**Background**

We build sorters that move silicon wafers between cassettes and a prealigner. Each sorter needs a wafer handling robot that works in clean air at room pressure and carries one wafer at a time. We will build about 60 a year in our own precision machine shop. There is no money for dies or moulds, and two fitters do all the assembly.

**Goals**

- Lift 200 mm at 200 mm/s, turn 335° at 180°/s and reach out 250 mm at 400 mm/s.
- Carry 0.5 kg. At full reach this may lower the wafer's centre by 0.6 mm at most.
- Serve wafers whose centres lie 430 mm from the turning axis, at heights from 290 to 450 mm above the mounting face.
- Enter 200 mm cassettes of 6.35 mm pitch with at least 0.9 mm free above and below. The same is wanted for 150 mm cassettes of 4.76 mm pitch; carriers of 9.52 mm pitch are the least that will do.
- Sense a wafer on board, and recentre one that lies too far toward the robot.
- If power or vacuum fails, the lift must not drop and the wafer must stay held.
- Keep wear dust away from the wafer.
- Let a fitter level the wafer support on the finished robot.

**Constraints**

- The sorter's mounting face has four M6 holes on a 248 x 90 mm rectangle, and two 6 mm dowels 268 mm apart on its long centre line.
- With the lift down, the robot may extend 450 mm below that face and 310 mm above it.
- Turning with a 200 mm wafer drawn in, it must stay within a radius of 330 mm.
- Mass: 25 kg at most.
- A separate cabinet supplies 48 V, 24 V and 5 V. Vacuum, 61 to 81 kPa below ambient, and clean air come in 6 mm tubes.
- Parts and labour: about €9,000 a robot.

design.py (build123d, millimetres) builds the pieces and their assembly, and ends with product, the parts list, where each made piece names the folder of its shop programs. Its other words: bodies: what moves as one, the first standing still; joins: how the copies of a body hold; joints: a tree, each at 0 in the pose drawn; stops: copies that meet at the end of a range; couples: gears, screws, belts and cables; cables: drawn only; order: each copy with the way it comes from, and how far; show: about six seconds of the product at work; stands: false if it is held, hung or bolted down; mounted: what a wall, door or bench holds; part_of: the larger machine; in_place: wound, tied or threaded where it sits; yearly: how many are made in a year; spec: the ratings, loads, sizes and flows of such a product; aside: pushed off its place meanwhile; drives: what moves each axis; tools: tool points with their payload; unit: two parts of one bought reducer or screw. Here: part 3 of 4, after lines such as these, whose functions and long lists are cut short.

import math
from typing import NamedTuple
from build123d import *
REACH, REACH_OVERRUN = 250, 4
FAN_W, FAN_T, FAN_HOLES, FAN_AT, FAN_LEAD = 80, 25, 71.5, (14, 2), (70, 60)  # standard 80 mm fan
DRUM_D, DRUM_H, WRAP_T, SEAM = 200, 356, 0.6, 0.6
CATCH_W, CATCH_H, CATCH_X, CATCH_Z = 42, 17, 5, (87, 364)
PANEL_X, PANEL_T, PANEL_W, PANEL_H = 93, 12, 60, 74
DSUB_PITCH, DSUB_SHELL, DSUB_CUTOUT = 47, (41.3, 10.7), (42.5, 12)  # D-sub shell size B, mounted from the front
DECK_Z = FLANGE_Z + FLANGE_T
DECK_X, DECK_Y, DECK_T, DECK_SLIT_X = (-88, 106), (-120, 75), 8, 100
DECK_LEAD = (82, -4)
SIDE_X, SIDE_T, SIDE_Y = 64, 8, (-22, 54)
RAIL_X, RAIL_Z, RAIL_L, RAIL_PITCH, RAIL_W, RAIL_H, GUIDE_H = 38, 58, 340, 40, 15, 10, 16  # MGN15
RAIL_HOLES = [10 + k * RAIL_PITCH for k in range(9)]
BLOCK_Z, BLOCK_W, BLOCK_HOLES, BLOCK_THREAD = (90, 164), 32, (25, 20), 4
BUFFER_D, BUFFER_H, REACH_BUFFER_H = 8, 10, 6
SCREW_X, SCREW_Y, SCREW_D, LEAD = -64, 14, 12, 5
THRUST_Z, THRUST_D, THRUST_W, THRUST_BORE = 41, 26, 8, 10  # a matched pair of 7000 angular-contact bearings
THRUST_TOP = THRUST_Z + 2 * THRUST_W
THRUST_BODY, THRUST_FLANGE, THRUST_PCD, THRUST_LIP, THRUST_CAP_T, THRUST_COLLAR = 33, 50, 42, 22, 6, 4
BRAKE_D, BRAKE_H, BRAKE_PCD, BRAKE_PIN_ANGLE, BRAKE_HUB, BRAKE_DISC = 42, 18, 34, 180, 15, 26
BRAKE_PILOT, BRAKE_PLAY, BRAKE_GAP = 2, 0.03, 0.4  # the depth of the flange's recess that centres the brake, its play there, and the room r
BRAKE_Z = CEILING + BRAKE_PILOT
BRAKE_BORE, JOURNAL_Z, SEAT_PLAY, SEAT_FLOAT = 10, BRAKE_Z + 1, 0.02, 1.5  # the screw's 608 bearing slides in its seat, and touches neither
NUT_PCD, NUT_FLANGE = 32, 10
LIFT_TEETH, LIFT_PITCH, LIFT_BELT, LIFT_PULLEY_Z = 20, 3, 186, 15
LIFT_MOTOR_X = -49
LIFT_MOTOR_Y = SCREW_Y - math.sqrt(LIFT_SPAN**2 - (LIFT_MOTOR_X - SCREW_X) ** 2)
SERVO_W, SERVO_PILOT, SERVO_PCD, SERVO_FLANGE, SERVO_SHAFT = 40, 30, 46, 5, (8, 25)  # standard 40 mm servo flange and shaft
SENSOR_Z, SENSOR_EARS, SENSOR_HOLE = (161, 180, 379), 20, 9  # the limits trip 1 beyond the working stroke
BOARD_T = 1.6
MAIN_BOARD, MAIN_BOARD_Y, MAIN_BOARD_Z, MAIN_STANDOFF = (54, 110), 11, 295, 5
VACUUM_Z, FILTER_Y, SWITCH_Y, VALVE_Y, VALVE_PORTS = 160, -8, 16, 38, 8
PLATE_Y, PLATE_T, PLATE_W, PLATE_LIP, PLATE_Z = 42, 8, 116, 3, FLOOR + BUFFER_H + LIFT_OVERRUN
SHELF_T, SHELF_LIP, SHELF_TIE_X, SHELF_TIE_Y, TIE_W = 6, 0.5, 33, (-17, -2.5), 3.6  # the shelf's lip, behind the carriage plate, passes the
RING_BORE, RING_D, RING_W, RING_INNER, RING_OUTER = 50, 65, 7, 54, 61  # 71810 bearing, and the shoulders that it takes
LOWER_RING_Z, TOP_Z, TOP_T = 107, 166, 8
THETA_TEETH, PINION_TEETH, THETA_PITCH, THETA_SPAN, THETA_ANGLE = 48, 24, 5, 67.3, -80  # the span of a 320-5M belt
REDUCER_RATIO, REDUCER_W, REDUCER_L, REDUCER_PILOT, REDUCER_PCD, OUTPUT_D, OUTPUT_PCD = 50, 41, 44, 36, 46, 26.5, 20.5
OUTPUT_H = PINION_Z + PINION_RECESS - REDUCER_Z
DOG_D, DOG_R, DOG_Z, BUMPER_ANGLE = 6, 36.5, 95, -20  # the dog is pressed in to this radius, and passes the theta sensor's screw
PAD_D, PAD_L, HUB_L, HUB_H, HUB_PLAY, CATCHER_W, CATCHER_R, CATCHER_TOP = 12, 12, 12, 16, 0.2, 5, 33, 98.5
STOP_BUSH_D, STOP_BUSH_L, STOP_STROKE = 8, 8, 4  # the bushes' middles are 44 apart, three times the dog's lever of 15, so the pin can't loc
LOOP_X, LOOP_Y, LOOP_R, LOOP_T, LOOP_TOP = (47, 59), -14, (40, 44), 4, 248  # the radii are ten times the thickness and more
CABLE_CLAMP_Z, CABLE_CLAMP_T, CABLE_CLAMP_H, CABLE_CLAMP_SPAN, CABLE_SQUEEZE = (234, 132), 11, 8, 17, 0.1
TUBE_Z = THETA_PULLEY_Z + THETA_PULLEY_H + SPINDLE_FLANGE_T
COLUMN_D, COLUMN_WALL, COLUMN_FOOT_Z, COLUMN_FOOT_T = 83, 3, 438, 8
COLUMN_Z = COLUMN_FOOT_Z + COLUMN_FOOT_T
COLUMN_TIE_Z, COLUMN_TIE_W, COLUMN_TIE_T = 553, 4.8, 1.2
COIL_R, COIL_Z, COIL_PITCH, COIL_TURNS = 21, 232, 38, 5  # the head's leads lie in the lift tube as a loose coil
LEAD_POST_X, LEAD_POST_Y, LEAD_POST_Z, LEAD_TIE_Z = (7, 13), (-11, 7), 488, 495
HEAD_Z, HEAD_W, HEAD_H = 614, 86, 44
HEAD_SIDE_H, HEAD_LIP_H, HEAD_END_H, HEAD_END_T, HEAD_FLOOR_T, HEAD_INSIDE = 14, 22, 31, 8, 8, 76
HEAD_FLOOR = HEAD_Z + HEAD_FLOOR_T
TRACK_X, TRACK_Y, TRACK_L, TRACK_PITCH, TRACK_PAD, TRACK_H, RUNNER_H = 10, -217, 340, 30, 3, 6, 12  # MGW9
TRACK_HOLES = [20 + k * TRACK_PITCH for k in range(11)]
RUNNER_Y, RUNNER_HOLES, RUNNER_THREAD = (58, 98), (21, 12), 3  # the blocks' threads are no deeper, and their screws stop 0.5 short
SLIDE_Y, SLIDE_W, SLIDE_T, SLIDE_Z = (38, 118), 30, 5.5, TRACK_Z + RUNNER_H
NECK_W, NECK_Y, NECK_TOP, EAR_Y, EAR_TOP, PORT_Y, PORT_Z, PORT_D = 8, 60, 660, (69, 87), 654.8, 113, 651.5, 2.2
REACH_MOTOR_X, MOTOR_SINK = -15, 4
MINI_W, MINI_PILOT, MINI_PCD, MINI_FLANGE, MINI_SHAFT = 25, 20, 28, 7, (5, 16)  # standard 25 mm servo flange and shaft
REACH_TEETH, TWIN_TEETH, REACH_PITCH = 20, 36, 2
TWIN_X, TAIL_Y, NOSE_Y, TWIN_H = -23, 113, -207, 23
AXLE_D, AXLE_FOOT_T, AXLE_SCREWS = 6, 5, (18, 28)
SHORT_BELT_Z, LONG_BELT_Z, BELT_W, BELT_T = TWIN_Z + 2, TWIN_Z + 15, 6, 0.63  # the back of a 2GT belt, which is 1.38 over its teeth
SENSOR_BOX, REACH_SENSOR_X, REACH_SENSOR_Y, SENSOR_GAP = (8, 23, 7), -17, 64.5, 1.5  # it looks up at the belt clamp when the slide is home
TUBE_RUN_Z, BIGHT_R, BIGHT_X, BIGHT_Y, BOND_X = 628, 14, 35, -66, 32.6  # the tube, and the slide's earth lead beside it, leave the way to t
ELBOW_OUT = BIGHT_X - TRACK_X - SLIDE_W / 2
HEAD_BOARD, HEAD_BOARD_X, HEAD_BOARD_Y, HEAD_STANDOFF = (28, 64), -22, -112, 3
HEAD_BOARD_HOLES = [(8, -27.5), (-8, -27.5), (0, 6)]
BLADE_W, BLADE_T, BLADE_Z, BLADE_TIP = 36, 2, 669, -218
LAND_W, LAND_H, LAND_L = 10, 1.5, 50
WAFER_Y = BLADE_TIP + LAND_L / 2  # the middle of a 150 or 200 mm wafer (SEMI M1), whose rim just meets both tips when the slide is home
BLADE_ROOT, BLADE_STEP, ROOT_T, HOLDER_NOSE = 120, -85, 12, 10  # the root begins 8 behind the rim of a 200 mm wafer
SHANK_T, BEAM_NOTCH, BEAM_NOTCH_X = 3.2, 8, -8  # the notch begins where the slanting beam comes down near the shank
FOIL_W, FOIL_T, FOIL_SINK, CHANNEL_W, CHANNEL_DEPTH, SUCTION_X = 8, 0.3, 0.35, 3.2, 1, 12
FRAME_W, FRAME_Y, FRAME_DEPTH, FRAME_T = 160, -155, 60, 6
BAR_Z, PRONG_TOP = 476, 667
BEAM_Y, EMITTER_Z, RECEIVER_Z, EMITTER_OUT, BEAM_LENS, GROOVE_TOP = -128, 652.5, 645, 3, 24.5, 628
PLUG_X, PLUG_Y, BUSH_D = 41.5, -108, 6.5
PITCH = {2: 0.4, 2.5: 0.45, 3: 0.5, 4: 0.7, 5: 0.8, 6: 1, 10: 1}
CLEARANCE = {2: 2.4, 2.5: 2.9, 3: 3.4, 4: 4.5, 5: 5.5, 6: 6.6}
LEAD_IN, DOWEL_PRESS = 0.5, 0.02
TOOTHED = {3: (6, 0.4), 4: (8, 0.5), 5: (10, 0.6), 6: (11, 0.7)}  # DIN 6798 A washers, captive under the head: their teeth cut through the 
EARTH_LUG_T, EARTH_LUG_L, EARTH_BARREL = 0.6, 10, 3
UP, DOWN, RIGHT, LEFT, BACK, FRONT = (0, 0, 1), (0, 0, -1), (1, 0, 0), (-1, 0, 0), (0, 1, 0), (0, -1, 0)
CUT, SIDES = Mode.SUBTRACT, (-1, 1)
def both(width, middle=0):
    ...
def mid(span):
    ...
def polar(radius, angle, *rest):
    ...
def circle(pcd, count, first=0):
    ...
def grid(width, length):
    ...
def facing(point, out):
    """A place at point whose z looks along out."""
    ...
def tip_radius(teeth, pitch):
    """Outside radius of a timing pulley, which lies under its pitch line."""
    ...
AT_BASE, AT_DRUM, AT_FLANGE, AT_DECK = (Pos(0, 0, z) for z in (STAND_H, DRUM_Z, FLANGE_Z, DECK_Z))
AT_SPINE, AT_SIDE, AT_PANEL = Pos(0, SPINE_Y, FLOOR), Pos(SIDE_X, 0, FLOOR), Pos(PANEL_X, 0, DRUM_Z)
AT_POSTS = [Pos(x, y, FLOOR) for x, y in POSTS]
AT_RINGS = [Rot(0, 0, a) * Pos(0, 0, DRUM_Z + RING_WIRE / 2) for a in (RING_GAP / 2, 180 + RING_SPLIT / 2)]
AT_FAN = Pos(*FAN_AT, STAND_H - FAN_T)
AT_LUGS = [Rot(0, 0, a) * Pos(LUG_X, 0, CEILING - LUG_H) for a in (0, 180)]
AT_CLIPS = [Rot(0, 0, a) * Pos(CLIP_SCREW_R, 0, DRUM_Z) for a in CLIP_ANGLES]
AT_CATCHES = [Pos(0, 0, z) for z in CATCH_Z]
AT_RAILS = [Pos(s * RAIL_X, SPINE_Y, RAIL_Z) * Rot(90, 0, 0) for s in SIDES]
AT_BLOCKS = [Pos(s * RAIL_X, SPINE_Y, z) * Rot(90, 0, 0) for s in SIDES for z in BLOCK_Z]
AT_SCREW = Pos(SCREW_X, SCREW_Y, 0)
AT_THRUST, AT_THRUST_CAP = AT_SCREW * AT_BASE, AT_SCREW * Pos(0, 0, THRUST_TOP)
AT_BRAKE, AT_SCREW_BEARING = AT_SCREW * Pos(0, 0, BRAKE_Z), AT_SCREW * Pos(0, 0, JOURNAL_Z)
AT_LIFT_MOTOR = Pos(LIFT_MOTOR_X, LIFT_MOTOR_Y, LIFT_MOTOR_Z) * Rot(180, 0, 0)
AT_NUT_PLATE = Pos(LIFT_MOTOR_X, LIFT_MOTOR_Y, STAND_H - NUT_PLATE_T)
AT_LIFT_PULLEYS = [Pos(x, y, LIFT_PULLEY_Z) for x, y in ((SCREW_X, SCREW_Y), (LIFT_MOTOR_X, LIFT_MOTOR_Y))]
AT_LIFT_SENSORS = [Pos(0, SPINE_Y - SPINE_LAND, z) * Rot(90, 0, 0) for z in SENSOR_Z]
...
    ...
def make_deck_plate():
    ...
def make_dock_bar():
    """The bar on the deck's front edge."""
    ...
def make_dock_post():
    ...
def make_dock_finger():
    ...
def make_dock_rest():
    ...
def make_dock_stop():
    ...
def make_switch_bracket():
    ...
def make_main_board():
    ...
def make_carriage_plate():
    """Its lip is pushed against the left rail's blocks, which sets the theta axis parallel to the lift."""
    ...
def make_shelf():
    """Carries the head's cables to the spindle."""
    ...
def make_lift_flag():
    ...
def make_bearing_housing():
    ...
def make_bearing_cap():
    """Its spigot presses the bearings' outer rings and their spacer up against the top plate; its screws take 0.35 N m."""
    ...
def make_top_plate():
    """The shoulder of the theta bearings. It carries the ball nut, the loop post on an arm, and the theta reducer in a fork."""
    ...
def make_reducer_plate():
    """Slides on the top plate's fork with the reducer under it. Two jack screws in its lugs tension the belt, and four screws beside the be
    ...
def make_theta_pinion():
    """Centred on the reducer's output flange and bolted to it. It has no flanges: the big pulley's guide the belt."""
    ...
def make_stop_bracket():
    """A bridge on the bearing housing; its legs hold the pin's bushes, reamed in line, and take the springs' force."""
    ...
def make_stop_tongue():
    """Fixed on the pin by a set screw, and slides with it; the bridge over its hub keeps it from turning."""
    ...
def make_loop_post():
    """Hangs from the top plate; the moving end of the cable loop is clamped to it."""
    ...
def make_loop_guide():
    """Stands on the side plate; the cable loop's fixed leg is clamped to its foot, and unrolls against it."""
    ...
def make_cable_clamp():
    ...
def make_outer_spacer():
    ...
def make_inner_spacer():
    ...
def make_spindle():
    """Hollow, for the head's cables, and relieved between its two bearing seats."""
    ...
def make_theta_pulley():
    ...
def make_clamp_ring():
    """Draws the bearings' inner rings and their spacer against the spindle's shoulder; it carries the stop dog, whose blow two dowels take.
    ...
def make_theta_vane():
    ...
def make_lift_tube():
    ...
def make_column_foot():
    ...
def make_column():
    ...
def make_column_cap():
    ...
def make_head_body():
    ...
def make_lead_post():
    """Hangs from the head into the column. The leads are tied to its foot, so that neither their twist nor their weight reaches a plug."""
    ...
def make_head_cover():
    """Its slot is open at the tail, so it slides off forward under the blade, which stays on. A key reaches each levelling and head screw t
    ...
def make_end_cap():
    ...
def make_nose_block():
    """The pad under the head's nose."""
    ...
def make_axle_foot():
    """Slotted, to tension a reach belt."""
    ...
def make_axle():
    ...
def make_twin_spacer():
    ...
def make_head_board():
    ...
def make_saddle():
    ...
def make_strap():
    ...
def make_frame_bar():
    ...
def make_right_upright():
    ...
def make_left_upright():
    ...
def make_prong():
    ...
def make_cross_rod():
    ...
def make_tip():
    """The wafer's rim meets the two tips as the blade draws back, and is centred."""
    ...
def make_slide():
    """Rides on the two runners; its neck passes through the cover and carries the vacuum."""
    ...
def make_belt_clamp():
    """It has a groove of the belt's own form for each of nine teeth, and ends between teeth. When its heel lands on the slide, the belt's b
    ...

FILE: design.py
def make_blade_holder():
    top = BLADE_Z - NECK_TOP
    with BuildPart() as holder:
        block(both(BLADE_W), (HOLDER_NOSE, BLADE_ROOT), (0, top), 3)
        sink([(5.2, top), (5.2, top - 0.8), (PORT_D, top - 0.8), (PORT_D, 0.8), (5.2, 0.8), (5.2, 0)], [Pos(TRACK_X, PORT_Y, 0)])
        clear(AT_HOLDER, "Holder screw", sunk=5)
        tap(AT_HOLDER, "Blade screw", through=top)
        ream(AT_HOLDER, "Blade dowel", 4.5, tight=True)
        ream(AT_HOLDER, "Holder dowel", 4.5, tight=False)
    return holder.part


def channel(width):
    """The vacuum's way under the blade, from the holder's port to both lands."""
    with BuildSketch(mode=Mode.PRIVATE) as way:
        for a, b in (((0, PORT_Y), (TRACK_X, PORT_Y)), ((0, PORT_Y), (0, WAFER_Y)), ((-SUCTION_X, WAFER_Y), (SUCTION_X, WAFER_Y))):
            add(hull(a, width / 2, b, width / 2))
    return way.sketch


def make_blade():
    land_x = [(s * (BLADE_W - LAND_W) / 2, WAFER_Y) for s in SIDES]
    with BuildPart() as blade:
        block(both(BLADE_W), (BLADE_TIP, BLADE_ROOT), (0, SHANK_T))
        block(both(BLADE_W - 2 * LAND_W), both(2 * LAND_L, BLADE_TIP), (BLADE_T, SHANK_T), 3.2, CUT)
        block(both(BLADE_W), (BLADE_STEP, BLADE_ROOT), (0, ROOT_T))
        block((BEAM_NOTCH_X, BLADE_W), both(BEAM_NOTCH, BEAM_Y), (BLADE_T, SHANK_T), 3.2, CUT)
        for x, y in land_x:
            block(both(LAND_W, x), both(LAND_L, y), (BLADE_T, BLADE_T + LAND_H))
        fillet([e for e in blade.edges().filter_by(Axis.Z) if abs(e.center().X) > BLADE_W / 2 - 0.1 and not BLADE_TIP + 0.1 < e.center().Y < BLADE_ROOT - 0.1], 3)
        slots(6.4, LAND_L - 14, 90, (BLADE_T + LAND_H - 0.5, ROOT_T), land_x)  # the suction pockets
        extrude(channel(FOIL_W + 0.3), amount=FOIL_SINK, dir=UP, mode=CUT)
        extrude(channel(CHANNEL_W), amount=CHANNEL_DEPTH, dir=UP, mode=CUT)
        discs(1.5, (0, ROOT_T), [(s * SUCTION_X, WAFER_Y) for s in SIDES], CUT)
        clear(AT_BLADE, "Blade screw", sunk=ROOT_T)
        ream(AT_BLADE, "Blade dowel", 4.5, tight=False)
    return blade.part


def make_blade_foil():
    with BuildPart() as foil:
        extrude(channel(FOIL_W), amount=FOIL_T, dir=UP)
        discs(PORT_D, (0, FOIL_T), [(TRACK_X, PORT_Y)], CUT)
    return foil.part


# ---- Bought parts
def hexagon(across, z, mode=Mode.ADD):
    with BuildSketch(Plane.XY.offset(z[0])) as outline:
        RegularPolygon(across / 2, 6, major_radius=False)
    extrude(outline.sketch, amount=z[1] - z[0], mode=mode)


def make_fastener(standard, size, length):
    key = {2: 1.5, 2.5: 2, 3: 2.5, 4: 3, 5: 4, 6: 5}[size]
    shank = [(0, -length), (size, -length, 0.12 * size)]
    with BuildPart() as screw:
        if standard in (CAP, BOND):
            head, (washer, under) = {2: 3.8, 2.5: 4.5, 3: 5.5, 4: 7, 5: 8.5, 6: 10}[size], TOOTHED[size] if standard == BOND else (0, 0)
            if washer:
                with BuildSketch():
                    Circle(washer / 2)
                    with PolarLocations(washer / 2, 10):
                        Rectangle(0.3 * size, 0.15 * size, mode=CUT)
                extrude(amount=under)
            add(turned([*shank, (size, under), (head, under), (head, under + size, 0.1 * size), (0, under + size)]))
            hexagon(key, (under + 0.45 * size, under + size), CUT)
        elif standard == BUTTON:
            head, high = {2.5: (4.7, 1.5), 3: (5.7, 1.65), 4: (7.6, 2.2)}[size]
            add(turned([*shank, (size, 0), (head, 0), (head, 0.15 * high), (0.9 * head, 0.42 * high), (0.7 * head, 0.76 * high), (0.48 * head, high), (0, high)]))
            hexagon(key - 0.5, (0.4 * high, high), CUT)
        elif standard == SET:
            add(turned([*shank, (size, 0), (0, 0)]))
            hexagon(size / 2, (-0.39 * length, 0), CUT)
        elif standard == DOWEL:
            add(turned([(0, 0), (size, 0, 0.1 * size), (size, length, 0.1 * size), (0, length)]))
        else:
            head, high = {2: (4, 1.6), 2.5: (5, 2.1), 3: (5.6, 2.4)}[size] if standard == PAN else (2 * size, 0)
            crown = [(size, 0), (head, 0), (head, 0.45 * high), (0.85 * head, 0.78 * high), (0.57 * head, high)] if high else [(size, -size / 2), (head, 0)]
            add(turned([*shank, *crown, (0, high)]))
            for x, y in ((0.9 * size, 0.2 * size), (0.2 * size, 0.9 * size)):
                block(both(x), both(y), (high - 0.4 * size, high), mode=CUT)
    return screw.part


def make_earth_lug():
    """A ring terminal; its crimped barrel lies along x."""
    with BuildPart() as lug:
        discs(TOOTHED[3][0], (0, EARTH_LUG_T))
        block((0, EARTH_LUG_L), both(EARTH_BARREL - 1), (0, EARTH_LUG_T))
        with BuildSketch(Plane.YZ.offset(EARTH_LUG_L)):
            with Locations((0, EARTH_BARREL / 2 + 0.1)):
                Circle(EARTH_BARREL / 2)
        extrude(amount=-EARTH_LUG_L / 2)
        discs(3.2, (0, EARTH_LUG_T), mode=CUT)
    return lug.part


def make_buffer(height):
    with BuildPart() as buffer:
        add(turned([(0, -6), (3, -6, 0.3), (3, 0), (BUFFER_D, 0), (BUFFER_D, height, 0.8), (0, height)]))
    return buffer.part

def make_fan():
    """It blows downward."""
    with BuildPart() as fan:
        block(both(FAN_W), both(FAN_W), (0, FAN_T), 4)
        discs(FAN_W - 3, (0, FAN_T), mode=CUT)
        discs(CLEARANCE[4], (0, FAN_T), grid(FAN_HOLES, FAN_HOLES), CUT)
        discs(32, (0, FAN_T - 2))
        with BuildSketch():
            Rectangle(FAN_W - 1, 3)
            Rectangle(3, FAN_W - 1)
        extrude(amount=3)
        with PolarLocations(25, 7), Locations((0, 0, FAN_T / 2 + 1)):
            Box(22, 20, 1, rotation=(50, 0, 0))
    return fan.part


def make_standoff():
    with BuildPart() as standoff:
        hexagon(5.5, (0, MAIN_STANDOFF))
        discs(3, (-6, 0))
        discs(3, (0.6, MAIN_STANDOFF), mode=CUT)
    return standoff.part


def make_washer(bore, outside, thickness):
    with BuildPart() as washer:
        discs(outside, (0, thickness))
        discs(bore, (0, thickness), mode=CUT)
    return washer.part


def make_stop_bush():
    with BuildPart() as bush:
        add(sleeve(STOP_BUSH_D, DOG_D + 0.04, 0, STOP_BUSH_L))
    return bush.part


def make_locknut():
    with BuildPart() as nut:
        hexagon(16, (0, 5))
        add(turned([(0, 0), (18.5, 0, 1), (18.5, 5, 1), (0, 5)]), mode=Mode.INTERSECT)
        discs(10, (0, 5), mode=CUT)
    return nut.part


def make_inner_ring(bore, outside, width):
    with BuildPart() as ring:
        add(turned([(bore, 0, 0.25), (bore + 0.32 * (outside - bore), 0), (bore + 0.32 * (outside - bore), width), (bore, width, 0.25)]))
    return ring.part


def make_outer_ring(bore, outside, width):
    """With the balls and their shields."""
    shield, land = bore + 0.32 * (outside - bore) + 0.1, outside - 0.3 * (outside - bore)
    with BuildPart() as ring:
        add(turned([(shield, 0.3), (land, 0.3), (land, 0), (outside, 0, 0.3), (outside, width, 0.3), (land, width), (land, width - 0.3), (shield, width - 0.3)]))
    return ring.part


def make_rail(width, height, length, holes, grip):
    with BuildPart() as rail:
        block(both(width), (0, length), (0, height))
        for s in SIDES:
            block(both(1.6, s * width / 2), (0, length), (height - 2.6, height - 1.2), mode=CUT)
        sink([(6, height), (6, grip), (3.5, grip), (3.5, 0)], [Pos(0, y, 0) for y in holes])
    return rail.part


def make_guide_block(rail_width, rail_height, width, under, height, length, holes, deep):
    with BuildPart() as guide:
        block(both(width), both(length - 12), (under, height))
        block(both(width - 1), both(length), (under, height - 0.5), 1)
        block(both(rail_width + 0.06), both(length), (0, rail_height + 0.05), mode=CUT)
        for s in SIDES:
            block(both(1.5, s * rail_width / 2), both(length), (rail_height - 2.57, rail_height - 1.23))
        discs(3, (height - deep, height), grid(*holes), CUT)
    return guide.part


def make_ball_screw():
    neck, end = BRAKE_Z - BRAKE_H - 2, JOURNAL_Z + SCREW_BEARING[2]
    with BuildPart() as screw:
        add(turned([(0, LIFT_PULLEY_Z), (8, LIFT_PULLEY_Z, LEAD_IN), (8, 31), (THRUST_BORE, 31, LEAD_IN), (THRUST_BORE, THRUST_TOP), (SCREW_D, THRUST_TOP), (SCREW_D, neck, LEAD_IN),
                    (BRAKE_BORE + 0.006, neck), (BRAKE_BORE + 0.006, JOURNAL_Z), (SCREW_BEARING[0] + 0.004, JOURNAL_Z), (SCREW_BEARING[0] + 0.004, end, LEAD_IN), (0, end)]))
        block((3.5, 5), both(8), (LIFT_PULLEY_Z, 31), mode=CUT)
        block((4.5, 6), both(8), (neck + 1, JOURNAL_Z), mode=CUT)
    return screw.part


def make_ball_nut():
    with BuildPart() as nut:
        with BuildSketch():
            Circle(20)
            Rectangle(30, 40, mode=Mode.INTERSECT)
        extrude(amount=-NUT_FLANGE)
        discs(24, (-40, -NUT_FLANGE))
        discs(SCREW_D + 0.06, (-40, 0), mode=CUT)
        discs(CLEARANCE[4], (-NUT_FLANGE, 0), circle(NUT_PCD, 4, 45), CUT)
    return nut.part


def make_brake_body():
    """Its outside is the pilot, and a hole in its face takes the flange's dowel."""
    pilot, bore, room = BRAKE_D - BRAKE_PLAY, BRAKE_HUB + 2 * BRAKE_GAP, BRAKE_DISC + 2 * BRAKE_GAP
    with BuildPart() as brake:
        add(turned([(bore, -BRAKE_H), (pilot, -BRAKE_H, 0.8), (pilot, 0, LEAD_IN), (18, 0), (18, -2), (room, -2), (room, -5), (bore, -5)]))
        discs(3, (-9, 0), circle(BRAKE_PCD, 3), CUT)
        seat(3.1, 5, [Pos(*polar(BRAKE_PCD / 2, BRAKE_PIN_ANGLE))])
    return brake.part


def make_brake_disc():
    with BuildPart() as disc:
        add(turned([(BRAKE_BORE, -BRAKE_H + 2, 0.3), (BRAKE_HUB, -BRAKE_H + 2), (BRAKE_HUB, -4.95), (BRAKE_DISC, -4.95), (BRAKE_DISC, -2.05), (BRAKE_BORE, -2.05, 0.3)]))
        block((4.5, 5.5), both(4.8), (2 - BRAKE_H, -2.05))
    return disc.part


def make_servo(width, length, pilot, pcd, hole, flange, shaft):
    """Stator, case and encoder; the flange's face is z = 0. The larger size has its power and encoder sockets on its +x face."""
    with BuildPart() as servo:
        with BuildSketch() as section:
            Rectangle(width, width)
            chamfer(section.vertices(), width / 16)
        extrude(amount=-length)
        discs(pilot, (0, 2.5))
        if width == SERVO_W:
            for y, z in ((-6, -0.55 * length), (6, 10 - length)):
                block((width / 2, width / 2 + 7), both(9, y), both(14, z), 1)
        with BuildSketch(Plane.XY.offset(-flange)):
            with PolarLocations(pcd / 2 + 2, 4, 45):
                SlotCenterToCenter(4, 0.2 * width)
        extrude(amount=-length, mode=CUT)
        discs(hole, (-flange, 0), circle(pcd, 4, 45), CUT)
        sink([(shaft + 0.06, 2.5), (shaft + 0.06, -8), (0.5 * width + 0.4, -8), (0.5 * width + 0.4, 20 - length), (shaft + 0.06, 20 - length), (shaft + 0.06, 8 - length)], [Pos()])
    return servo.part


def make_rotor(width, length, shaft, out):
    with BuildPart() as rotor:
        add(turned([(0, 8.2 - length), (shaft, 8.2 - length), (shaft, 20.05 - length), (0.5 * width, 20.05 - length), (0.5 * width, -8.05), (shaft, -8.05), (shaft, out, 0.4), (0, out)]))
        block((shaft / 2 - 0.5, shaft), both(shaft), (5, out), mode=CUT)
    return rotor.part


def make_reducer_case():
    """With the circular spline, the output bearing and the motor's adapter; its mounting face is z = 0."""
    with BuildPart() as case:
        block(both(REDUCER_W), both(REDUCER_W), (-REDUCER_L, 0), 4)
        discs(REDUCER_PILOT - 0.02, (0, 3))
        sink([(OUTPUT_D + 0.06, 3), (OUTPUT_D + 0.06, -8), (30.2, -8), (30.2, -16), (16.06, -16), (16.06, 3 - REDUCER_L), (SERVO_PILOT + 0.04, 3 - REDUCER_L), (SERVO_PILOT + 0.04, -REDUCER_L)], [Pos()])
        discs(3, (-7, 0), circle(REDUCER_PCD, 4, 45), CUT)
        discs(4, (-REDUCER_L, 9 - REDUCER_L), circle(SERVO_PCD, 4, 45), CUT)
        sink([(4, SERVO_W), (4, 0)], within(AT_REDUCER, "Hub set screw"))
    return case.part


def make_reducer_output():
    with BuildPart() as output:
        add(turned([(0, -15.95), (30, -15.95), (30, -8.05), (OUTPUT_D - 0.02, -8.05), (OUTPUT_D - 0.02, OUTPUT_H, 0.3), (0, OUTPUT_H)]))
        discs(3, (OUTPUT_H - 7, OUTPUT_H), circle(OUTPUT_PCD, 6), CUT)
    return output.part


def make_reducer_input():
    with BuildPart() as hub:
        add(turned([(8, 4 - REDUCER_L, 0.3), (16, 4 - REDUCER_L), (16, -16.1), (0, -16.1), (0, 25.5 - REDUCER_L), (8, 25.5 - REDUCER_L)]))
        sink([(3, 1), (3, -5)], within(AT_REDUCER, "Hub set screw"))
    return hub.part


def make_pulley(teeth, pitch, bore, width, hub, screw):
    """Flanged, with a hub of (diameter, length) above; screw is the set screw's (size, z)."""
    rim = 2 * tip_radius(teeth, pitch) + 3.4
    with BuildPart() as pulley:
        extrude(toothed(teeth, pitch), amount=width)
        discs(rim, (0, 1))
        discs(rim, (width - 1, width))
        discs(hub[0], (width, width + hub[1]))
        discs(bore, (0, 2 * width), mode=CUT)
        sink([(screw[0], rim), (screw[0], 0)], [facing((0, 0, screw[1]), RIGHT)])
    return pulley.part


def make_twin_pulley():
    rim, bore, depth = 2 * tip_radius(TWIN_TEETH, REACH_PITCH) + 2.6, TWIN_BEARING[1] - 0.012, TWIN_BEARING[2]
    with BuildPart() as pulley:
        extrude(toothed(TWIN_TEETH, REACH_PITCH), amount=TWIN_H)
        for z in ((0, 1), (9, 14), (TWIN_H - 1, TWIN_H)):
            discs(rim, z)
        sink([(bore, TWIN_H), (bore, TWIN_H - depth), (11, TWIN_H - depth), (11, depth), (bore, depth), (bore, 0)], [Pos()])
    return pulley.part


def make_belt(a, ra, b, rb, width, thickness):
    with BuildPart() as belt:
        with BuildSketch():
            add(hull(a, ra + thickness, b, rb + thickness))
            add(hull(a, ra, b, rb), mode=CUT)
        extrude(amount=width, dir=UP)
    return belt.part


def make_slot_sensor():
    with BuildPart() as sensor:
        block(both(SENSOR_EARS + 5.4), both(6), (0, 3), 1)
        block(both(13.4), both(6), (3, 12))
        block(both(5), both(6), (4, 12), mode=CUT)
        discs(CLEARANCE[2.5], (0, 3), [p[:2] for p in EARS], CUT)
    return sensor.part


def make_vacuum_part(width, length, lower_ports=(0,)):
    """Filter, valve or switch: a body with push-in ports at both ends."""
    with BuildPart() as body:
        block(both(width), both(length), (0, 11), 1.5)
        for ports, way in ((lower_ports, 1), ((0,), -1)):
            with BuildSketch(Plane.XZ):
                with Locations(*[(x, 6) for x in ports]):
                    Circle(3.5)
            extrude(amount=way * (length / 2 + 4))
        discs(CLEARANCE[2.5], (0, 11), VACUUM_HOLES, CUT)
    return body.part


def make_dsub():
    with BuildPart() as plug:
        block(both(53), both(12.5), (0, 1), 1.5)
        block(both(DSUB_SHELL[0]), both(DSUB_SHELL[1]), (-PANEL_T, 0), 2.5)
        with BuildSketch(Plane.XY.offset(1)) as shell:
            Trapezoid(39.5, 8.6, 80)
            fillet(shell.vertices(), 2.2)
            offset(amount=-0.5, mode=CUT)
        extrude(amount=5)
        discs(3.1, (0, 1), [(x, 0) for x in both(DSUB_PITCH)], CUT)
    return plug.part


def make_inlet():
    with BuildPart() as fitting:
        hexagon(17, (0, 6))
        add(turned([(0, -PANEL_T), (10, -PANEL_T, LEAD_IN), (10, 6), (15, 6), (15, 13, 1), (0, 13)]))
        sink([(6, 13), (6, 1), (3, 1), (3, -PANEL_T)], [Pos()])
    return fitting.part


def make_dust_plug():
    with BuildPart() as plug:
        add(turned([(0, 3), (6, 3, LEAD_IN), (6, 13), (15, 13), (15, 15), (9, 15), (9, 17.5), (11, 17.5), (11, 19.5, LEAD_IN), (0, 19.5)]))
    return plug.part


def make_catch():
    x, y = both(CATCH_W, CATCH_X), -DRUM_D / 2
    with BuildPart() as catch:
        block((x[0], x[1] - 3), (y - 4.5, y + 4), both(CATCH_H))
        block((x[0] + 3, x[1]), (y - 7, y - 2), both(CATCH_H), 1.5)
        discs(DRUM_D, both(CATCH_H), mode=CUT)
        sink([(3, 0), (3, -6.8)], within(AT_CATCHES[0], "Catch screw"))
    return catch.part


def make_dock_switch():
    with BuildPart() as switch:
        block((-11, 0), both(18), (0, 18), 1)
        block((-7, -4), both(20), (9, 11))
        sink([(3, 0), (3, -31.5)], within(AT_DOCK_SWITCH, "Dock switch screw"))
    return switch.part


def make_deck_socket(width, height):
    with BuildPart() as socket:
        block(both(width), both(18), (0, height))
        chamfer(socket.edges().group_by(Axis.Z)[-1], 1.2)
        discs(2.5, (0, 6.5), [(0, y) for y in both(11)], CUT)
    return socket.part


def make_dock_sensor():
    with BuildPart() as sensor:
        block(both(10), both(13), (0, 5), 1)
        block((0, 5), both(8), (5, 11), 1)
        clear(AT_DOCK_SENSOR, "Dock sensor screw")
    return sensor.part


def make_flange_sensor():
    with BuildPart() as sensor:
        block((-8, 7), both(17), (4, 16), 1)
        block((-5, 13), both(17), (0, 4), 1)
        clear(AT_FLANGE_SENSOR, "Flange sensor screw", sunk=4)
    return sensor.part


def make_white_plug():
    with BuildPart() as plug:
        block(both(22), both(9), both(15), 1)
        block((-3, 9), both(4), (7.5, 9))
    return plug.part


def make_reach_sensor():
    with BuildPart() as sensor:
        block(both(SENSOR_BOX[0]), both(SENSOR_BOX[1]), (0, SENSOR_BOX[2]), 0.8)
        clear(AT_REACH_SENSOR, "Reach sensor screw", sunk=4)
    return sensor.part


def make_grommet():
    wall = (HEAD_W - HEAD_INSIDE) / 2
    with BuildPart() as grommet:
        block((0, 6), both(8), (-16, 3), 1.5)
        with BuildSketch(Plane.YZ):
            with Locations((0, 0.2)):
                Circle(2.1)
        extrude(amount=-wall)
        block((-wall - 1, -wall), both(6), (-1.9, 3.2))
    return grommet.part


def make_elbow():
    with BuildPart() as elbow:
        block((0, ELBOW_OUT + 3), both(6), both(6))
        with BuildSketch(Plane.YZ):
            Circle(1.5)
        extrude(amount=-3.5)
        with BuildSketch(Plane.XZ):
            with Locations((ELBOW_OUT, 0)):
                Circle(1.4)
        extrude(amount=8)
        sink([(1.2, ELBOW_OUT + 0.6), (1.2, -3.5)], [facing((0, 0, 0), RIGHT)])
        sink([(1.2, 8), (1.2, 0)], [facing((ELBOW_OUT, 0, 0), FRONT)])
    return elbow.part


def make_o_ring():
    with BuildPart() as ring:
        Torus(2, 0.5)
    return ring.part


def make_beam_sensor():
    with BuildPart() as sensor:
        block(both(10), (0, 26), (0, 5), 1)
        discs(2, (-0.6, 0), [(0, BEAM_LENS)])
        clear(AT_BEAMS[1], "Beam screw")
    return sensor.part


def make_frame_plug():
    with BuildPart() as plug:
        block(both(17), both(10), (0, 29), 1)
        with BuildSketch(Plane.XZ):
            Polygon((8.5, 14), (11.5, 18), (8.5, 25), align=None)
        extrude(amount=2.5, both=True)
        discs(2, (0, 6), [(x, 0) for x in both(12)], CUT)
        discs(BUSH_D + 1.5, (0, 0.8), mode=CUT)
    return plug.part


def make_lead_clip():
    with BuildPart() as clip:
        block((-3, 6), both(6), (0, 1))
        with BuildSketch(Plane.XZ):
            with Locations((6, 2.4)):
                Circle(2.4)
        extrude(amount=3, both=True)
        sink([(2.8, 3), (2.8, -3)], [facing((6, 0, 2.4), FRONT)])
        discs(CLEARANCE[2.5], (0, 1), mode=CUT)
    return clip.part


def make_tie(x, y):
    """A cable tie drawn tight round the spans x and y, with its head on the high side of y."""
    with BuildPart() as tie:
        block((x[0] - 1, x[1] + 1), (y[0] - 1, y[1] + 1), both(TIE_W), 2)
        block(x, y, both(TIE_W), 1, CUT)
        block(both(4.5, mid(x)), (y[1], y[1] + 4), both(TIE_W + 1.4), 0.5)
    return tie.part


def make_column_tie():
    """Its head is behind the column."""
    with BuildPart() as tie:
        discs(COLUMN_D + 2 * COLUMN_TIE_T, both(COLUMN_TIE_W))
        block(both(6), (0, COLUMN_D / 2 + 4.5), both(COLUMN_TIE_W + 2.4), 1)
        discs(COLUMN_D, both(2 * COLUMN_TIE_W), mode=CUT)
    return tie.part


def make_tube_clip():
    with BuildPart() as clip:
        block((-8, 2.5), both(4), (0, 1))
        block((-8, -3.6), both(4), (0, TUBE_RUN_Z - HEAD_FLOOR + 2.2))
        sink([(3.3, 2), (3.3, -2)], [facing((-5.8, 0, TUBE_RUN_Z - HEAD_FLOOR), FRONT)])
        discs(CLEARANCE[2], (0, 1), mode=CUT)
    return clip.part


def make_bush(wall):
    with BuildPart() as bush:
        add(turned([(5, -0.6), (BUSH_D + 1, -0.6), (BUSH_D + 1, 0), (BUSH_D, 0), (BUSH_D, wall), (BUSH_D + 1, wall), (BUSH_D + 1, wall + 0.6), (5, wall + 0.6)]))
    return bush.part


def fitted(name, piece=None):
    """The copies of one set of fasteners."""
    standard, size, length, places = FASTENERS[name]
    piece = piece or make_fastener(standard, size, length)
    return [place * Rot(180 * (standard == DOWEL), 0, 0) * piece for place in places]


LIFT_SERVO, THETA_SERVO, REACH_SERVO = (SERVO_W, 83), (SERVO_W, 68), (MINI_W, 80)
THRUST_BEARING, SCREW_BEARING, THETA_BEARING, TWIN_BEARING = (THRUST_BORE, THRUST_D, THRUST_W), (8, 22, 7), (RING_BORE, RING_D, RING_W), (AXLE_D, 13, 5)
AT_THRUST_BEARINGS = [AT_SCREW * Pos(0, 0, THRUST_Z + k * THRUST_W) for k in range(2)]
AT_THETA_BEARINGS = [Pos(0, 0, z) for z in (LOWER_RING_Z, TOP_Z - RING_W)]
AT_TWIN_BEARINGS = [twin * Pos(0, 0, z) for twin in AT_TWINS for z in (0, TWIN_H - TWIN_BEARING[2])]

if __name__ == "__main__":
    buffer, standoff, slot_sensor, dsub, beam_sensor = make_buffer(BUFFER_H), make_standoff(), make_slot_sensor(), make_dsub(), make_beam_sensor()
    post, lug, clip, catch, lead_clip = make_post(), make_wrap_lug(), make_ring_clip(), make_catch(), make_lead_clip()
    ring, inlet, dust_plug, cable_clamp = make_foot_ring(), make_inlet(), make_dust_plug(), make_cable_clamp()
    stop_pad, emitter_spacer = make_washer(DOG_D + 0.2, PAD_D, PAD_L), make_washer(2.2, 5, EMITTER_OUT)
    stop_bush, earth_lug = make_stop_bush(), make_earth_lug()
    end_cap, axle_foot, axle, prong, tip = make_end_cap(), make_axle_foot(), make_axle(), make_prong(), make_tip()
    rail = make_rail(RAIL_W, RAIL_H, RAIL_L, RAIL_HOLES, RAIL_H - 4.5)
    guide_block = make_guide_block(RAIL_W, RAIL_H, BLOCK_W, 4, GUIDE_H, 42, BLOCK_HOLES, BLOCK_THREAD)
    runner = make_guide_block(18, TRACK_H, SLIDE_W, 2.9, RUNNER_H, 39.3, RUNNER_HOLES, RUNNER_THREAD)
    lift_pulley, twin_pulley = make_pulley(LIFT_TEETH, LIFT_PITCH, 8, 10, (15, 6), (3, 13)), make_twin_pulley()
    thrust_inner, thrust_outer = make_inner_ring(*THRUST_BEARING), make_outer_ring(*THRUST_BEARING)
    theta_inner, theta_outer = make_inner_ring(*THETA_BEARING), make_outer_ring(*THETA_BEARING)
    twin_inner, twin_outer = make_inner_ring(*TWIN_BEARING), make_outer_ring(*TWIN_BEARING)
    board_spacer, twin_spacer, o_ring = make_washer(2.7, 5, HEAD_STANDOFF), make_twin_spacer(), make_o_ring()
    lift_r, twin_r = tip_radius(LIFT_TEETH, LIFT_PITCH), tip_radius(TWIN_TEETH, REACH_PITCH)
    lift_belt = make_belt((0, 0), lift_r, (LIFT_MOTOR_X - SCREW_X, LIFT_MOTOR_Y - SCREW_Y), lift_r, BELT_W, 1.2)
    theta_belt = make_belt((0, 0), tip_radius(THETA_TEETH, THETA_PITCH), polar(THETA_SPAN, THETA_ANGLE), tip_radius(PINION_TEETH, THETA_PITCH), 10, 1.6)
    short_belt = make_belt((0, 0), twin_r, (REACH_MOTOR_X - TWIN_X, -TAIL_Y), tip_radius(REACH_TEETH, REACH_PITCH), BELT_W, BELT_T)
    long_belt = make_belt((0, 0), twin_r, (0, NOSE_Y - TAIL_Y), twin_r, BELT_W, BELT_T)
    assembly = Compound(children=[
        Location() * make_stand(),  # Stand-1
        Location() * make_stand_foot(),  # Stand foot-1
        AT_FAN * make_fan(),  # Fan-1
        AT_BASE * make_base_plate(),  # Base plate-1
        *[place * ring for place in AT_RINGS],  # Foot ring
        *[place * clip for place in AT_CLIPS],  # Ring clip
        AT_SPINE * make_spine(),  # Spine-1
        AT_SIDE * make_side_plate(),  # Side plate-1
        *[place * post for place in AT_POSTS],  # Post
        *[place * rail for place in AT_RAILS],  # Lift rail
        *[place * guide_block for place in AT_BLOCKS],  # Lift block
        AT_THRUST * make_thrust_housing(),  # Thrust housing-1
        AT_THRUST_CAP * make_thrust_cap(),  # Thrust cap-1
        *[place * thrust_outer for place in AT_THRUST_BEARINGS],  # Thrust bearing outer
        *[place * thrust_inner for place in AT_THRUST_BEARINGS],  # Thrust bearing inner
        AT_SCREW * Pos(0, 0, THRUST_Z - THRUST_COLLAR) * make_thrust_collar(),  # Thrust collar-1
        AT_SCREW * Pos(0, 0, THRUST_Z - THRUST_COLLAR - 5) * make_locknut(),  # Locknut-1
        AT_SCREW * make_ball_screw(),  # Ball screw-1
        AT_SCREW * AT_TOP * make_ball_nut(),  # Ball nut-1
        AT_SCREW_BEARING * make_outer_ring(*SCREW_BEARING),  # Screw bearing outer-1
        AT_SCREW_BEARING * make_inner_ring(*SCREW_BEARING),  # Screw bearing inner-1
        AT_BRAKE * make_brake_body(),  # Brake body-1
        AT_BRAKE * make_brake_disc(),  # Brake disc-1
        AT_LIFT_MOTOR * make_servo(*LIFT_SERVO, SERVO_PILOT, SERVO_PCD, CLEARANCE[4], SERVO_FLANGE, SERVO_SHAFT[0]),  # Lift motor-1
        AT_LIFT_MOTOR * make_rotor(*LIFT_SERVO, *SERVO_SHAFT),  # Lift rotor-1
        AT_NUT_PLATE * make_nut_plate(),  # Nut plate-1
        *[place * lift_pulley for place in AT_LIFT_PULLEYS],  # Lift pulley
        AT_LIFT_PULLEYS[0] * Pos(0, 0, 2) * lift_belt,  # Lift belt-1
        *[place * slot_sensor for place in AT_LIFT_SENSORS],  # Lift sensor
        AT_MAIN_BOARD * make_main_board(),  # Main board-1
        AT_FILTER * make_vacuum_part(12, 32),  # Vacuum filter-1
        AT_VALVE * make_vacuum_part(16, 38, both(VALVE_PORTS)),  # Vacuum valve-1
        AT_SWITCH * make_vacuum_part(10, 30),  # Vacuum switch-1
        AT_PANEL * make_connector_plate(),  # Connector plate-1
        AT_DSUBS[0] * dsub,  # Power plug-1
        AT_DSUBS[1] * dsub,  # Signal plug-1
        AT_INLET * inlet,  # Vacuum inlet-1
        AT_VENT * inlet,  # Vent inlet-1
        *[place * dust_plug for place in (AT_INLET, AT_VENT)],  # Dust plug
        AT_DRUM * make_drum_wrap(),  # Drum wrap-1
        *[place * catch for place in AT_CATCHES],  # Catch
        *[place * lug for place in AT_LUGS],  # Wrap lug
        AT_FLANGE * make_flange(),  # Flange-1
        AT_DECK * make_collar(),  # Collar-1
        AT_DECK * make_deck_plate(),  # Deck plate-1
        AT_DOCK * make_dock_bar(),  # Dock bar-1
        AT_DOCK_POST * make_dock_post(),  # Dock post-1
        AT_FINGER * make_dock_finger(),  # Dock finger-1
        AT_REST * make_dock_rest(),  # Dock rest-1
        AT_STOP * make_dock_stop(),  # Dock stop-1
        FASTENERS["Dock pivot screw"].places[0] * Pos(0, 0, -1.6) * make_washer(6.4, 12, 1.6),  # Dock washer-1
        AT_BRACKET * make_switch_bracket(),  # Switch bracket-1
        AT_DOCK_SWITCH * make_dock_switch(),  # Dock switch-1
        AT_DECK_SOCKET * make_deck_socket(7, 22),  # Deck socket-1
        AT_DECK_PLUG * make_deck_socket(10, 14),  # Deck terminal-1
        AT_DOCK_SENSOR * make_dock_sensor(),  # Dock sensor-1
        AT_FLANGE_SENSOR * make_flange_sensor(),  # Flange sensor-1
        AT_WHITE_PLUG * make_white_plug(),  # Spare plug-1
        AT_PLATE * make_carriage_plate(),  # Carriage plate-1
        AT_SHELF * make_shelf(),  # Shelf-1
        AT_FLAG * make_lift_flag(),  # Lift flag-1
        AT_THETA_SENSOR * slot_sensor,  # Theta sensor-1
        AT_HOUSING * make_bearing_housing(),  # Bearing housing-1
        *[place * theta_outer for place in AT_THETA_BEARINGS],  # Theta bearing outer
        *[place * theta_inner for place in AT_THETA_BEARINGS],  # Theta bearing inner
        Pos(0, 0, LOWER_RING_Z + RING_W) * make_outer_spacer(),  # Outer spacer-1
        Pos(0, 0, LOWER_RING_Z + RING_W) * make_inner_spacer(),  # Inner spacer-1
        AT_BEARING_CAP * make_bearing_cap(),  # Bearing cap-1
        AT_BUMPER * make_stop_bracket(),  # Stop bracket-1
        AT_BUMPER * make_stop_tongue(),  # Stop tongue-1
        *[place * stop_pad for place in AT_PADS],  # Stop pad
        *[place * stop_bush for place in AT_STOP_BUSHES],  # Stop bush
        AT_TOP * make_top_plate(),  # Top plate-1
        AT_LOOP_POST * make_loop_post(),  # Loop post-1
        AT_LOOP_GUIDE * make_loop_guide(),  # Loop guide-1
        *[place * cable_clamp for place in AT_CABLE_CLAMPS],  # Cable clamp
        AT_SHELF_TIE * make_tie(SHELF_TIE_Y, (PLATE_Z - SHELF_T, PLATE_Z + 4)),  # Shelf tie-1
        AT_MOUNT * make_reducer_plate(),  # Reducer plate-1
        AT_REDUCER * make_reducer_case(),  # Reducer case-1
        AT_REDUCER * make_reducer_output(),  # Reducer output-1
        AT_REDUCER * make_reducer_input(),  # Reducer input-1

        AT_THETA_MOTOR * make_servo(*THETA_SERVO, SERVO_PILOT, SERVO_PCD, CLEARANCE[4], SERVO_FLANGE, SERVO_SHAFT[0]),  # Theta motor-1
        AT_THETA_MOTOR * make_rotor(*THETA_SERVO, *SERVO_SHAFT),  # Theta rotor-1
        AT_PINION * make_theta_pinion(),  # Theta pinion-1
        AT_THETA_PULLEY * Pos(0, 0, 2.5) * theta_belt,  # Theta belt-1
        AT_SPINDLE * make_spindle(),  # Spindle-1
        AT_THETA_PULLEY * make_theta_pulley(),  # Theta pulley-1
        AT_CLAMP_RING * make_clamp_ring(),  # Clamp ring-1
        AT_VANE * make_theta_vane(),  # Theta vane-1
        AT_TUBE * make_lift_tube(),  # Lift tube-1
        AT_FOOT * make_column_foot(),  # Column foot-1
        AT_COLUMN * make_column(),  # Column-1
        AT_CAP * make_column_cap(),  # Column cap-1
        AT_COLUMN_TIE * make_column_tie(),  # Column tie-1
        AT_HEAD * make_head_body(),  # Head body-1
        AT_LEAD_POST * make_lead_post(),  # Lead post-1
        AT_LEAD_TIE * make_tie((LEAD_POST_X[0] - 4, LEAD_POST_X[1] + 3), LEAD_POST_Y),  # Lead tie-1
        AT_COVER * make_head_cover(),  # Head cover-1
        *[place * end_cap for place in AT_ENDS],  # End cap
        AT_NOSE * make_nose_block(),  # Nose block-1
        AT_GROMMET * make_grommet(),  # Grommet-1
        AT_TUBE_CLIP * make_tube_clip(),  # Tube clip-1
        AT_TRACK * make_rail(18, TRACK_H, TRACK_L, TRACK_HOLES, TRACK_H - 4.5),  # Reach rail-1
        *[place * runner for place in AT_RUNNERS],  # Reach block
        AT_REACH_MOTOR * make_servo(*REACH_SERVO, MINI_PILOT, MINI_PCD, 3, MINI_FLANGE, MINI_SHAFT[0]),  # Reach motor-1
        AT_REACH_MOTOR * make_rotor(*REACH_SERVO, *MINI_SHAFT),  # Reach rotor-1
        AT_REACH_PULLEY * make_pulley(REACH_TEETH, REACH_PITCH, 5, 9, (12, 6), (3, 12)),  # Reach pulley-1
        *[place * axle_foot for place in AT_AXLES],  # Axle foot
        *[place * axle for place in AT_AXLES],  # Axle
        *[place * twin_pulley for place in AT_TWINS],  # Twin pulley
        *[place * twin_outer for place in AT_TWIN_BEARINGS],  # Twin bearing outer
        *[place * twin_inner for place in AT_TWIN_BEARINGS],  # Twin bearing inner
        *[place * Pos(0, 0, TWIN_BEARING[2]) * twin_spacer for place in AT_TWINS],  # Twin spacer
        Pos(TWIN_X, TAIL_Y, SHORT_BELT_Z) * short_belt,  # Short belt-1
        Pos(TWIN_X, TAIL_Y, LONG_BELT_Z) * long_belt,  # Long belt-1
        AT_REACH_SENSOR * make_reach_sensor(),  # Reach sensor-1
        AT_HEAD_BOARD * make_head_board(),  # Head board-1
        *[AT_HEAD_BOARD * Pos(x, y, -HEAD_STANDOFF) * board_spacer for x, y in HEAD_BOARD_HOLES],  # Board spacer
        AT_SLIDE * make_slide(),  # Slide-1
        AT_CLAMP * make_belt_clamp(),  # Belt clamp-1
        AT_ELBOW * make_elbow(),  # Vacuum elbow-1
        AT_HOLDER * make_blade_holder(),  # Blade holder-1
        *[Pos(TRACK_X, PORT_Y, z) * o_ring for z in (NECK_TOP + 0.4, BLADE_Z - 0.4)],  # Port O-ring
        AT_BLADE * make_blade(),  # Blade-1
        AT_BLADE * make_blade_foil(),  # Blade foil-1
        AT_SADDLE * make_saddle(),  # Saddle-1
        AT_SADDLE * make_strap(),  # Strap-1
        AT_BAR * make_frame_bar(),  # Frame bar-1
        AT_UPRIGHTS[0] * make_left_upright(),  # Left upright-1
        AT_UPRIGHTS[1] * make_right_upright(),  # Right upright-1
        *[place * prong for place in AT_PRONGS],  # Prong
        AT_ROD * make_cross_rod(),  # Cross rod-1
        *[place * tip for place in AT_TIPS],  # Tip
        AT_BEAMS[0] * beam_sensor,  # Beam emitter-1
        *[AT_BEAMS[0] * Pos(x, y, -EMITTER_OUT) * emitter_spacer for x, y in BEAM_HOLES],  # Emitter spacer
        AT_BEAMS[1] * beam_sensor,  # Beam receiver-1
        AT_FRAME_PLUG * make_frame_plug(),  # Frame plug-1
        Pos(PLUG_X, PLUG_Y, BAR_Z) * make_bush(FRAME_T),  # Lead bush-1
        Pos(*DECK_LEAD, DECK_Z) * make_bush(DECK_T),  # Deck bush-1
        *[place * lead_clip for place in AT_LEAD_CLIPS],  # Lead clip
        *fitted("Lower buffer", buffer),  # Lower buffer
        *fitted("Upper buffer", buffer),  # Upper buffer
        *fitted("Stop pin"),  # Stop pin
        *fitted("Reach buffer", make_buffer(REACH_BUFFER_H)),  # Reach buffer
        *fitted("Main standoff", standoff),  # Main standoff
        *fitted("Stand screw"),  # Stand screw
        *fitted("Stand foot screw"),  # Stand foot screw
        *fitted("Fan screw"),  # Fan screw
        *fitted("Flange jack screw"),  # Flange jack screw
        *fitted("Spine foot screw"),  # Spine foot screw
        *fitted("Post foot screw"),  # Post foot screw
        *fitted("Side foot screw"),  # Side foot screw
        *fitted("Flange screw"),  # Flange screw
        *fitted("Side top screw"),  # Side top screw
        *fitted("Spine foot dowel"),  # Spine foot dowel
        *fitted("Spine top dowel"),  # Spine top dowel
        *fitted("Rail screw"),  # Rail screw
        *fitted("Thrust screw"),  # Thrust screw
        *fitted("Lift motor screw"),  # Lift motor screw
        *fitted("Lift set screw"),  # Lift set screw
        *fitted("Brake screw"),  # Brake screw
        *fitted("Brake dowel"),  # Brake dowel
        *fitted("Lift sensor screw"),  # Lift sensor screw
        *fitted("Vacuum screw"),  # Vacuum screw
        *[place * earth_lug for place in AT_EARTHS],  # Earth lug
        *fitted("Earth screw"),  # Earth screw
        *fitted("Carriage earth screw"),  # Carriage earth screw
        *fitted("Head earth screw"),  # Head earth screw
        *fitted("Slide earth screw"),  # Slide earth screw
        *fitted("Main board screw"),  # Main board screw
        *fitted("Panel screw"),  # Panel screw
        *fitted("Jack post", standoff),  # Jack post
        *fitted("Lug screw"),  # Lug screw
        *fitted("Wrap screw"),  # Wrap screw
        *fitted("Catch screw"),  # Catch screw
        *fitted("Clip screw"),  # Clip screw
        *fitted("Collar screw"),  # Collar screw
        *fitted("Deck screw"),  # Deck screw
        *fitted("Dock foot screw"),  # Dock foot screw
        *fitted("Dock stop screw"),  # Dock stop screw
        *fitted("Dock pivot screw"),  # Dock pivot screw
        *fitted("Dock finger screw"),  # Dock finger screw
        *fitted("Dock sensor screw"),  # Dock sensor screw
        *fitted("Bracket screw"),  # Bracket screw
        *fitted("Dock switch screw"),  # Dock switch screw
        *fitted("Deck socket screw"),  # Deck socket screw
        *fitted("Flange sensor screw"),  # Flange sensor screw
        *fitted("Block screw"),  # Block screw
        *fitted("Housing screw"),  # Housing screw
        *fitted("Housing dowel"),  # Housing dowel
        *fitted("Shelf screw"),  # Shelf screw
        *fitted("Flag screw"),  # Flag screw
        *fitted("Theta sensor screw"),  # Theta sensor screw
        *fitted("Top plate screw"),  # Top plate screw
        *fitted("Ball nut screw"),  # Ball nut screw
        *fitted("Reducer screw"),  # Reducer screw
        *fitted("Reducer plate screw"),  # Reducer plate screw
        *fitted("Belt jack screw"),  # Belt jack screw
        *fitted("Hub set screw"),  # Hub set screw
        *fitted("Theta motor screw"),  # Theta motor screw
        *fitted("Pinion screw"),  # Pinion screw
        *fitted("Spindle screw"),  # Spindle screw
        *fitted("Clamp ring screw"),  # Clamp ring screw
        *fitted("Clamp ring dowel"),  # Clamp ring dowel
        *fitted("Bearing cap screw"),  # Bearing cap screw
        *fitted("Stop screw"),  # Stop screw
        *fitted("Tongue set screw"),  # Tongue set screw
        *fitted("Stop dog"),  # Stop dog
        *fitted("Column foot screw"),  # Column foot screw
        *fitted("Column screw"),  # Column screw
        *fitted("Column key screw"),  # Column key screw
        *fitted("Loop post screw"),  # Loop post screw
        *fitted("Loop guide screw"),  # Loop guide screw
        *fitted("Cable clamp screw"),  # Cable clamp screw
        *fitted("Tube clip screw"),  # Tube clip screw
        *fitted("Holder dowel"),  # Holder dowel
        *fitted("Column cap screw"),  # Column cap screw
        *fitted("Head screw"),  # Head screw
        *fitted("Head dowel"),  # Head dowel
        *fitted("Head jack screw"),  # Head jack screw
        *fitted("Lead post screw"),  # Lead post screw
        *fitted("Track screw"),  # Track screw
        *fitted("Reach motor screw"),  # Reach motor screw
        *fitted("Reach set screw"),  # Reach set screw
        *fitted("Axle foot screw"),  # Axle foot screw
        *fitted("Axle screw"),  # Axle screw
        *fitted("Reach sensor screw"),  # Reach sensor screw
        *fitted("Head board screw"),  # Head board screw
        *fitted("Cover screw"),  # Cover screw
        *fitted("End cap screw"),  # End cap screw
        *fitted("Nose screw"),  # Nose screw
        *fitted("Runner screw"),  # Runner screw
        *fitted("Belt clamp screw"),  # Belt clamp screw
        *fitted("Holder screw"),  # Holder screw
        *fitted("Blade screw"),  # Blade screw
        *fitted("Blade dowel"),  # Blade dowel
        *fitted("Strap screw"),  # Strap screw
        *fitted("Saddle dowel"),  # Saddle dowel
        *fitted("Saddle screw"),  # Saddle screw
        *fitted("Upright screw"),  # Upright screw
        *fitted("Prong screw"),  # Prong screw
        *fitted("Rod screw"),  # Rod screw
        *fitted("Tip screw"),  # Tip screw
        *fitted("Emitter screw"),  # Emitter screw
        *fitted("Beam screw"),  # Beam screw
        *fitted("Frame plug screw"),  # Frame plug screw
        *fitted("Lead clip screw"),  # Lead clip screw
    ])


def each(name, count=None):
    """The names of a piece's copies."""
    return [f"{name}-{k + 1}" for k in range(count or (len(FASTENERS[name].places) if name in FASTENERS else 1))]


def copies(*names):
    return [copy for name in names for copy in (each(*name) if isinstance(name, tuple) else each(name))]


def put(way, travel, *names):
    return {"put": [copy for name in names for copy in ([name] if name[0] == "@" or name[-1] in tuple("1234") else copies(name))], "from": way, "travel": travel}


def drive(*names, back=False):
    """Steps that put those fasteners in along their own axes."""
    steps = []
    for name in names:
        ways = {}
        for copy, place in zip(each(name), FASTENERS[name].places):
            ways.setdefault(tuple(round(v * (-1 if back else 1), 5) + 0 for v in place.z_axis.direction), []).append(copy)
        steps += [{"put": some, "from": way, "travel": FASTENERS[name].length + 5} for way, some in ways.items()]
    return steps


def group(name, way, travel, first, *steps):
    """A unit that is built on the bench, and then goes in as one."""
    return [{"group": name, "steps": [{"put": first}, *steps]}, put(way, travel, "@" + name)]


def lead(d, finish, *runs):
    """A cable through the corners of runs, each (body, corners), bent at 3.3 diameters or at the radius that follows a corner's x, y and z."""
    bodies, corners, radii = zip(*[(body, Vector(*p[:3]), (*p, 3.3 * d)[3]) for body, points in runs for p in points])
    ways = [(b - a).normalized() for a, b in zip(corners, corners[1:])]
    through = [(bodies[0], corners[0], ways[0])]
    for body, corner, radius, a, b in zip(bodies[1:], corners[1:], radii[1:], ways, ways[1:]):
        cut = radius * math.tan(math.radians(a.get_angle(b)) / 2)
        through += [(body, corner - a * cut, a), (body, corner + b * cut, b)] if cut > 0.5 else [(body, corner, b)]
    through.append((bodies[-1], corners[-1], ways[-1]))
    kept = [t for t, after in zip(through, through[1:]) if (after[1] - t[1]).length > 0.4] + through[-1:]
    return {"d": d, "finish": finish, "through": [[body, list(p), list(way)] for body, p, way in kept]}


def made(material, finish, *names):
    return {name: {"folder": name.lower().replace(" ", "_"), "material": material, "finish": finish} for name in names}


def bought(what, finish, grams, *threads, **more):
    return {"bought": what, "finish": finish, "grams": grams, **({"threads": list(threads)} if threads else {}), **more}


def screwed(male, size, start, end, pitch=None):
    return {"male": male, "d": size, "pitch": pitch or PITCH[size], "from": list(start), "to": list(end)}


def tapped(size, points, z0, z1):
    return [screwed(False, size, (x, y, z0), (x, y, z1)) for x, y in points]


def takes(origin, name, start, end):
    """The threads that a bought part at origin has for those screws, between two depths under their heads."""
    near = [p for p in within(origin, name) if p.position.length < 110]
    return [screwed(False, FASTENERS[name].size, (p * Pos(0, 0, -start)).position, (p * Pos(0, 0, -end)).position) for p in near]


def unit(what, finish, **parts):
    """The parts of one bought unit: grams, or grams and threads."""
    return {name.replace("_", " "): bought(what, finish, *(v if isinstance(v, tuple) else (v,))) for name, v in parts.items()}


def standard(name):
    kind, size, length, _ = FASTENERS[name]
    if kind == SUNK:
        return bought(f"ISO 7046 countersunk cross-recess screw M{size}x{length}", "stainless steel", round(size**2 * length / 140, 1), screwed(True, size, (0, 0, -size / 2), (0, 0, -length)))
    if kind == BOND:
        return bought(f"socket cap screw M{size}x{length} with captive DIN 6798 A toothed washer", "stainless steel", round(size**2 * (length + 2.5 * size) / 170, 1), screwed(True, size, (0, 0, 0), (0, 0, -length)))
    return {"bought": f"{kind} {size}x{length}" if kind == DOWEL else f"{kind} M{size}x{length}", "finish": "stainless steel"}


ALUMINIUM, STAINLESS, TURNING_STAINLESS, ACETAL = "aluminium 6061-T6", "stainless steel 304", "stainless steel 303", "acetal (POM)"
BRUSHED, BLACK, STEEL, URETHANE = "stainless steel", "black plastic", "steel", "#b5651d plastic"
BLACK_LEAD, GREY_LEAD, RED_LEAD, EARTH_LEAD, TUBE = "black rubber", "grey plastic", "#7a2226 plastic", "green plastic", "blue plastic"
BUFFER, REACH_BUFFER = (bought(f"urethane buffer {BUFFER_D} x {height} with M3 stud", URETHANE, 1, screwed(True, 3, (0, 0, 0), (0, 0, -6))) for height in (BUFFER_H, REACH_BUFFER_H))
FITTING = bought("push-in bulkhead fitting M10 x 1, 6 mm tube outside and 3 mm inside", "nickel", 18, screwed(True, 10, (0, 0, 0), (0, 0, -PANEL_T)))
STANDOFF = bought("hexagon standoff M3 x 5, male-female", "nickel", 1, screwed(True, 3, (0, 0, 0), (0, 0, -6)), screwed(False, 3, (0, 0, MAIN_STANDOFF), (0, 0, 0.6)))
TIE = bought("nylon cable tie 3.6 wide", "white plastic", 0.4)
RUNNERS_ASIDE = {runner: [0, -REACH / 2, 0] for runner in each("Reach block", 2)}
SLOT_SENSOR = bought("slotted photo sensor 24 V, 5 mm slot", BLACK, 4)

# The boards' sockets
SOCKET_X, PORTS_X, TAILS, SHELF_TOP = SIDE_X + SIDE_T + MAIN_STANDOFF + BOARD_T + 2.4, SIDE_X + SIDE_T + 6, PANEL_X, PLATE_Z + 2
BOARD_EDGE_Y, BOARD_EDGE_Z = both(MAIN_BOARD[0], MAIN_BOARD_Y), both(MAIN_BOARD[1], MAIN_BOARD_Z)
MAIN_SOCKETS = {"controller": -20, "head": 9, "theta home": -5, "brake": 10, "deck": -8, "valve": -38, "switch": -27, "fan": -18.5, "low": -10, "home": 2, "high": 14}  # along their edges
HEAD_SOCKETS = {"column": -5.5, "frame": 7.5, "sensor": 0}
HEAD_EDGE_Y, HEAD_SOCKET_Z = both(HEAD_BOARD[1], HEAD_BOARD_Y), HEAD_FLOOR + HEAD_STANDOFF + BOARD_T + 2.4


def loop(layer, x, *start):
    """From start, as the core at x of the inner or outer flat cable: up the guide, over the arch and down through the carriage's clamp."""
    radius = LOOP_R[layer]
    up, down, top = LOOP_Y + radius, LOOP_Y - radius, LOOP_TOP + radius
    return ("base", [*start, (x, up, CABLE_CLAMP_Z[0] - 7), (x, up, top, radius), (x, down, top, radius)]), ("carriage", [(x, down, CABLE_CLAMP_Z[1] - CABLE_CLAMP_H / 2)])


def climb(down, lane, angle, tied):
    """From the loop's foot at down along the shelf, up the spindle at angle, round the coil in the lift tube, and to its place tied on the lead post."""
    turns = [polar(COIL_R * math.sqrt(2), angle + 45 + 90 * k, COIL_Z + k * COIL_PITCH / 4, COIL_R) for k in range(4 * COIL_TURNS)]
    return (("carriage", [(*down, SHELF_TOP), (down[0], lane, SHELF_TOP), (SHELF_TIE_X - 6, lane, SHELF_TOP), polar(6, angle, SHELF_TOP), polar(6, angle, TUBE_Z),
                          turns[0][:3], *turns[1:-1], turns[-1][:3], polar(6, angle, COLUMN_Z)]),
            ("turret", [(*tied, LEAD_POST_Z - 6), (*tied, LEAD_TIE_Z + 8)]))


def on_rear_edge(name, y):
    z = MAIN_BOARD_Z + MAIN_SOCKETS[name]
    return (SOCKET_X, BOARD_EDGE_Y[1], z), (SOCKET_X, y, z)


def on_end(name, end, z):
    y = MAIN_BOARD_Y + MAIN_SOCKETS[name]
    return (SOCKET_X, y, BOARD_EDGE_Z[end]), (SOCKET_X, y, z)
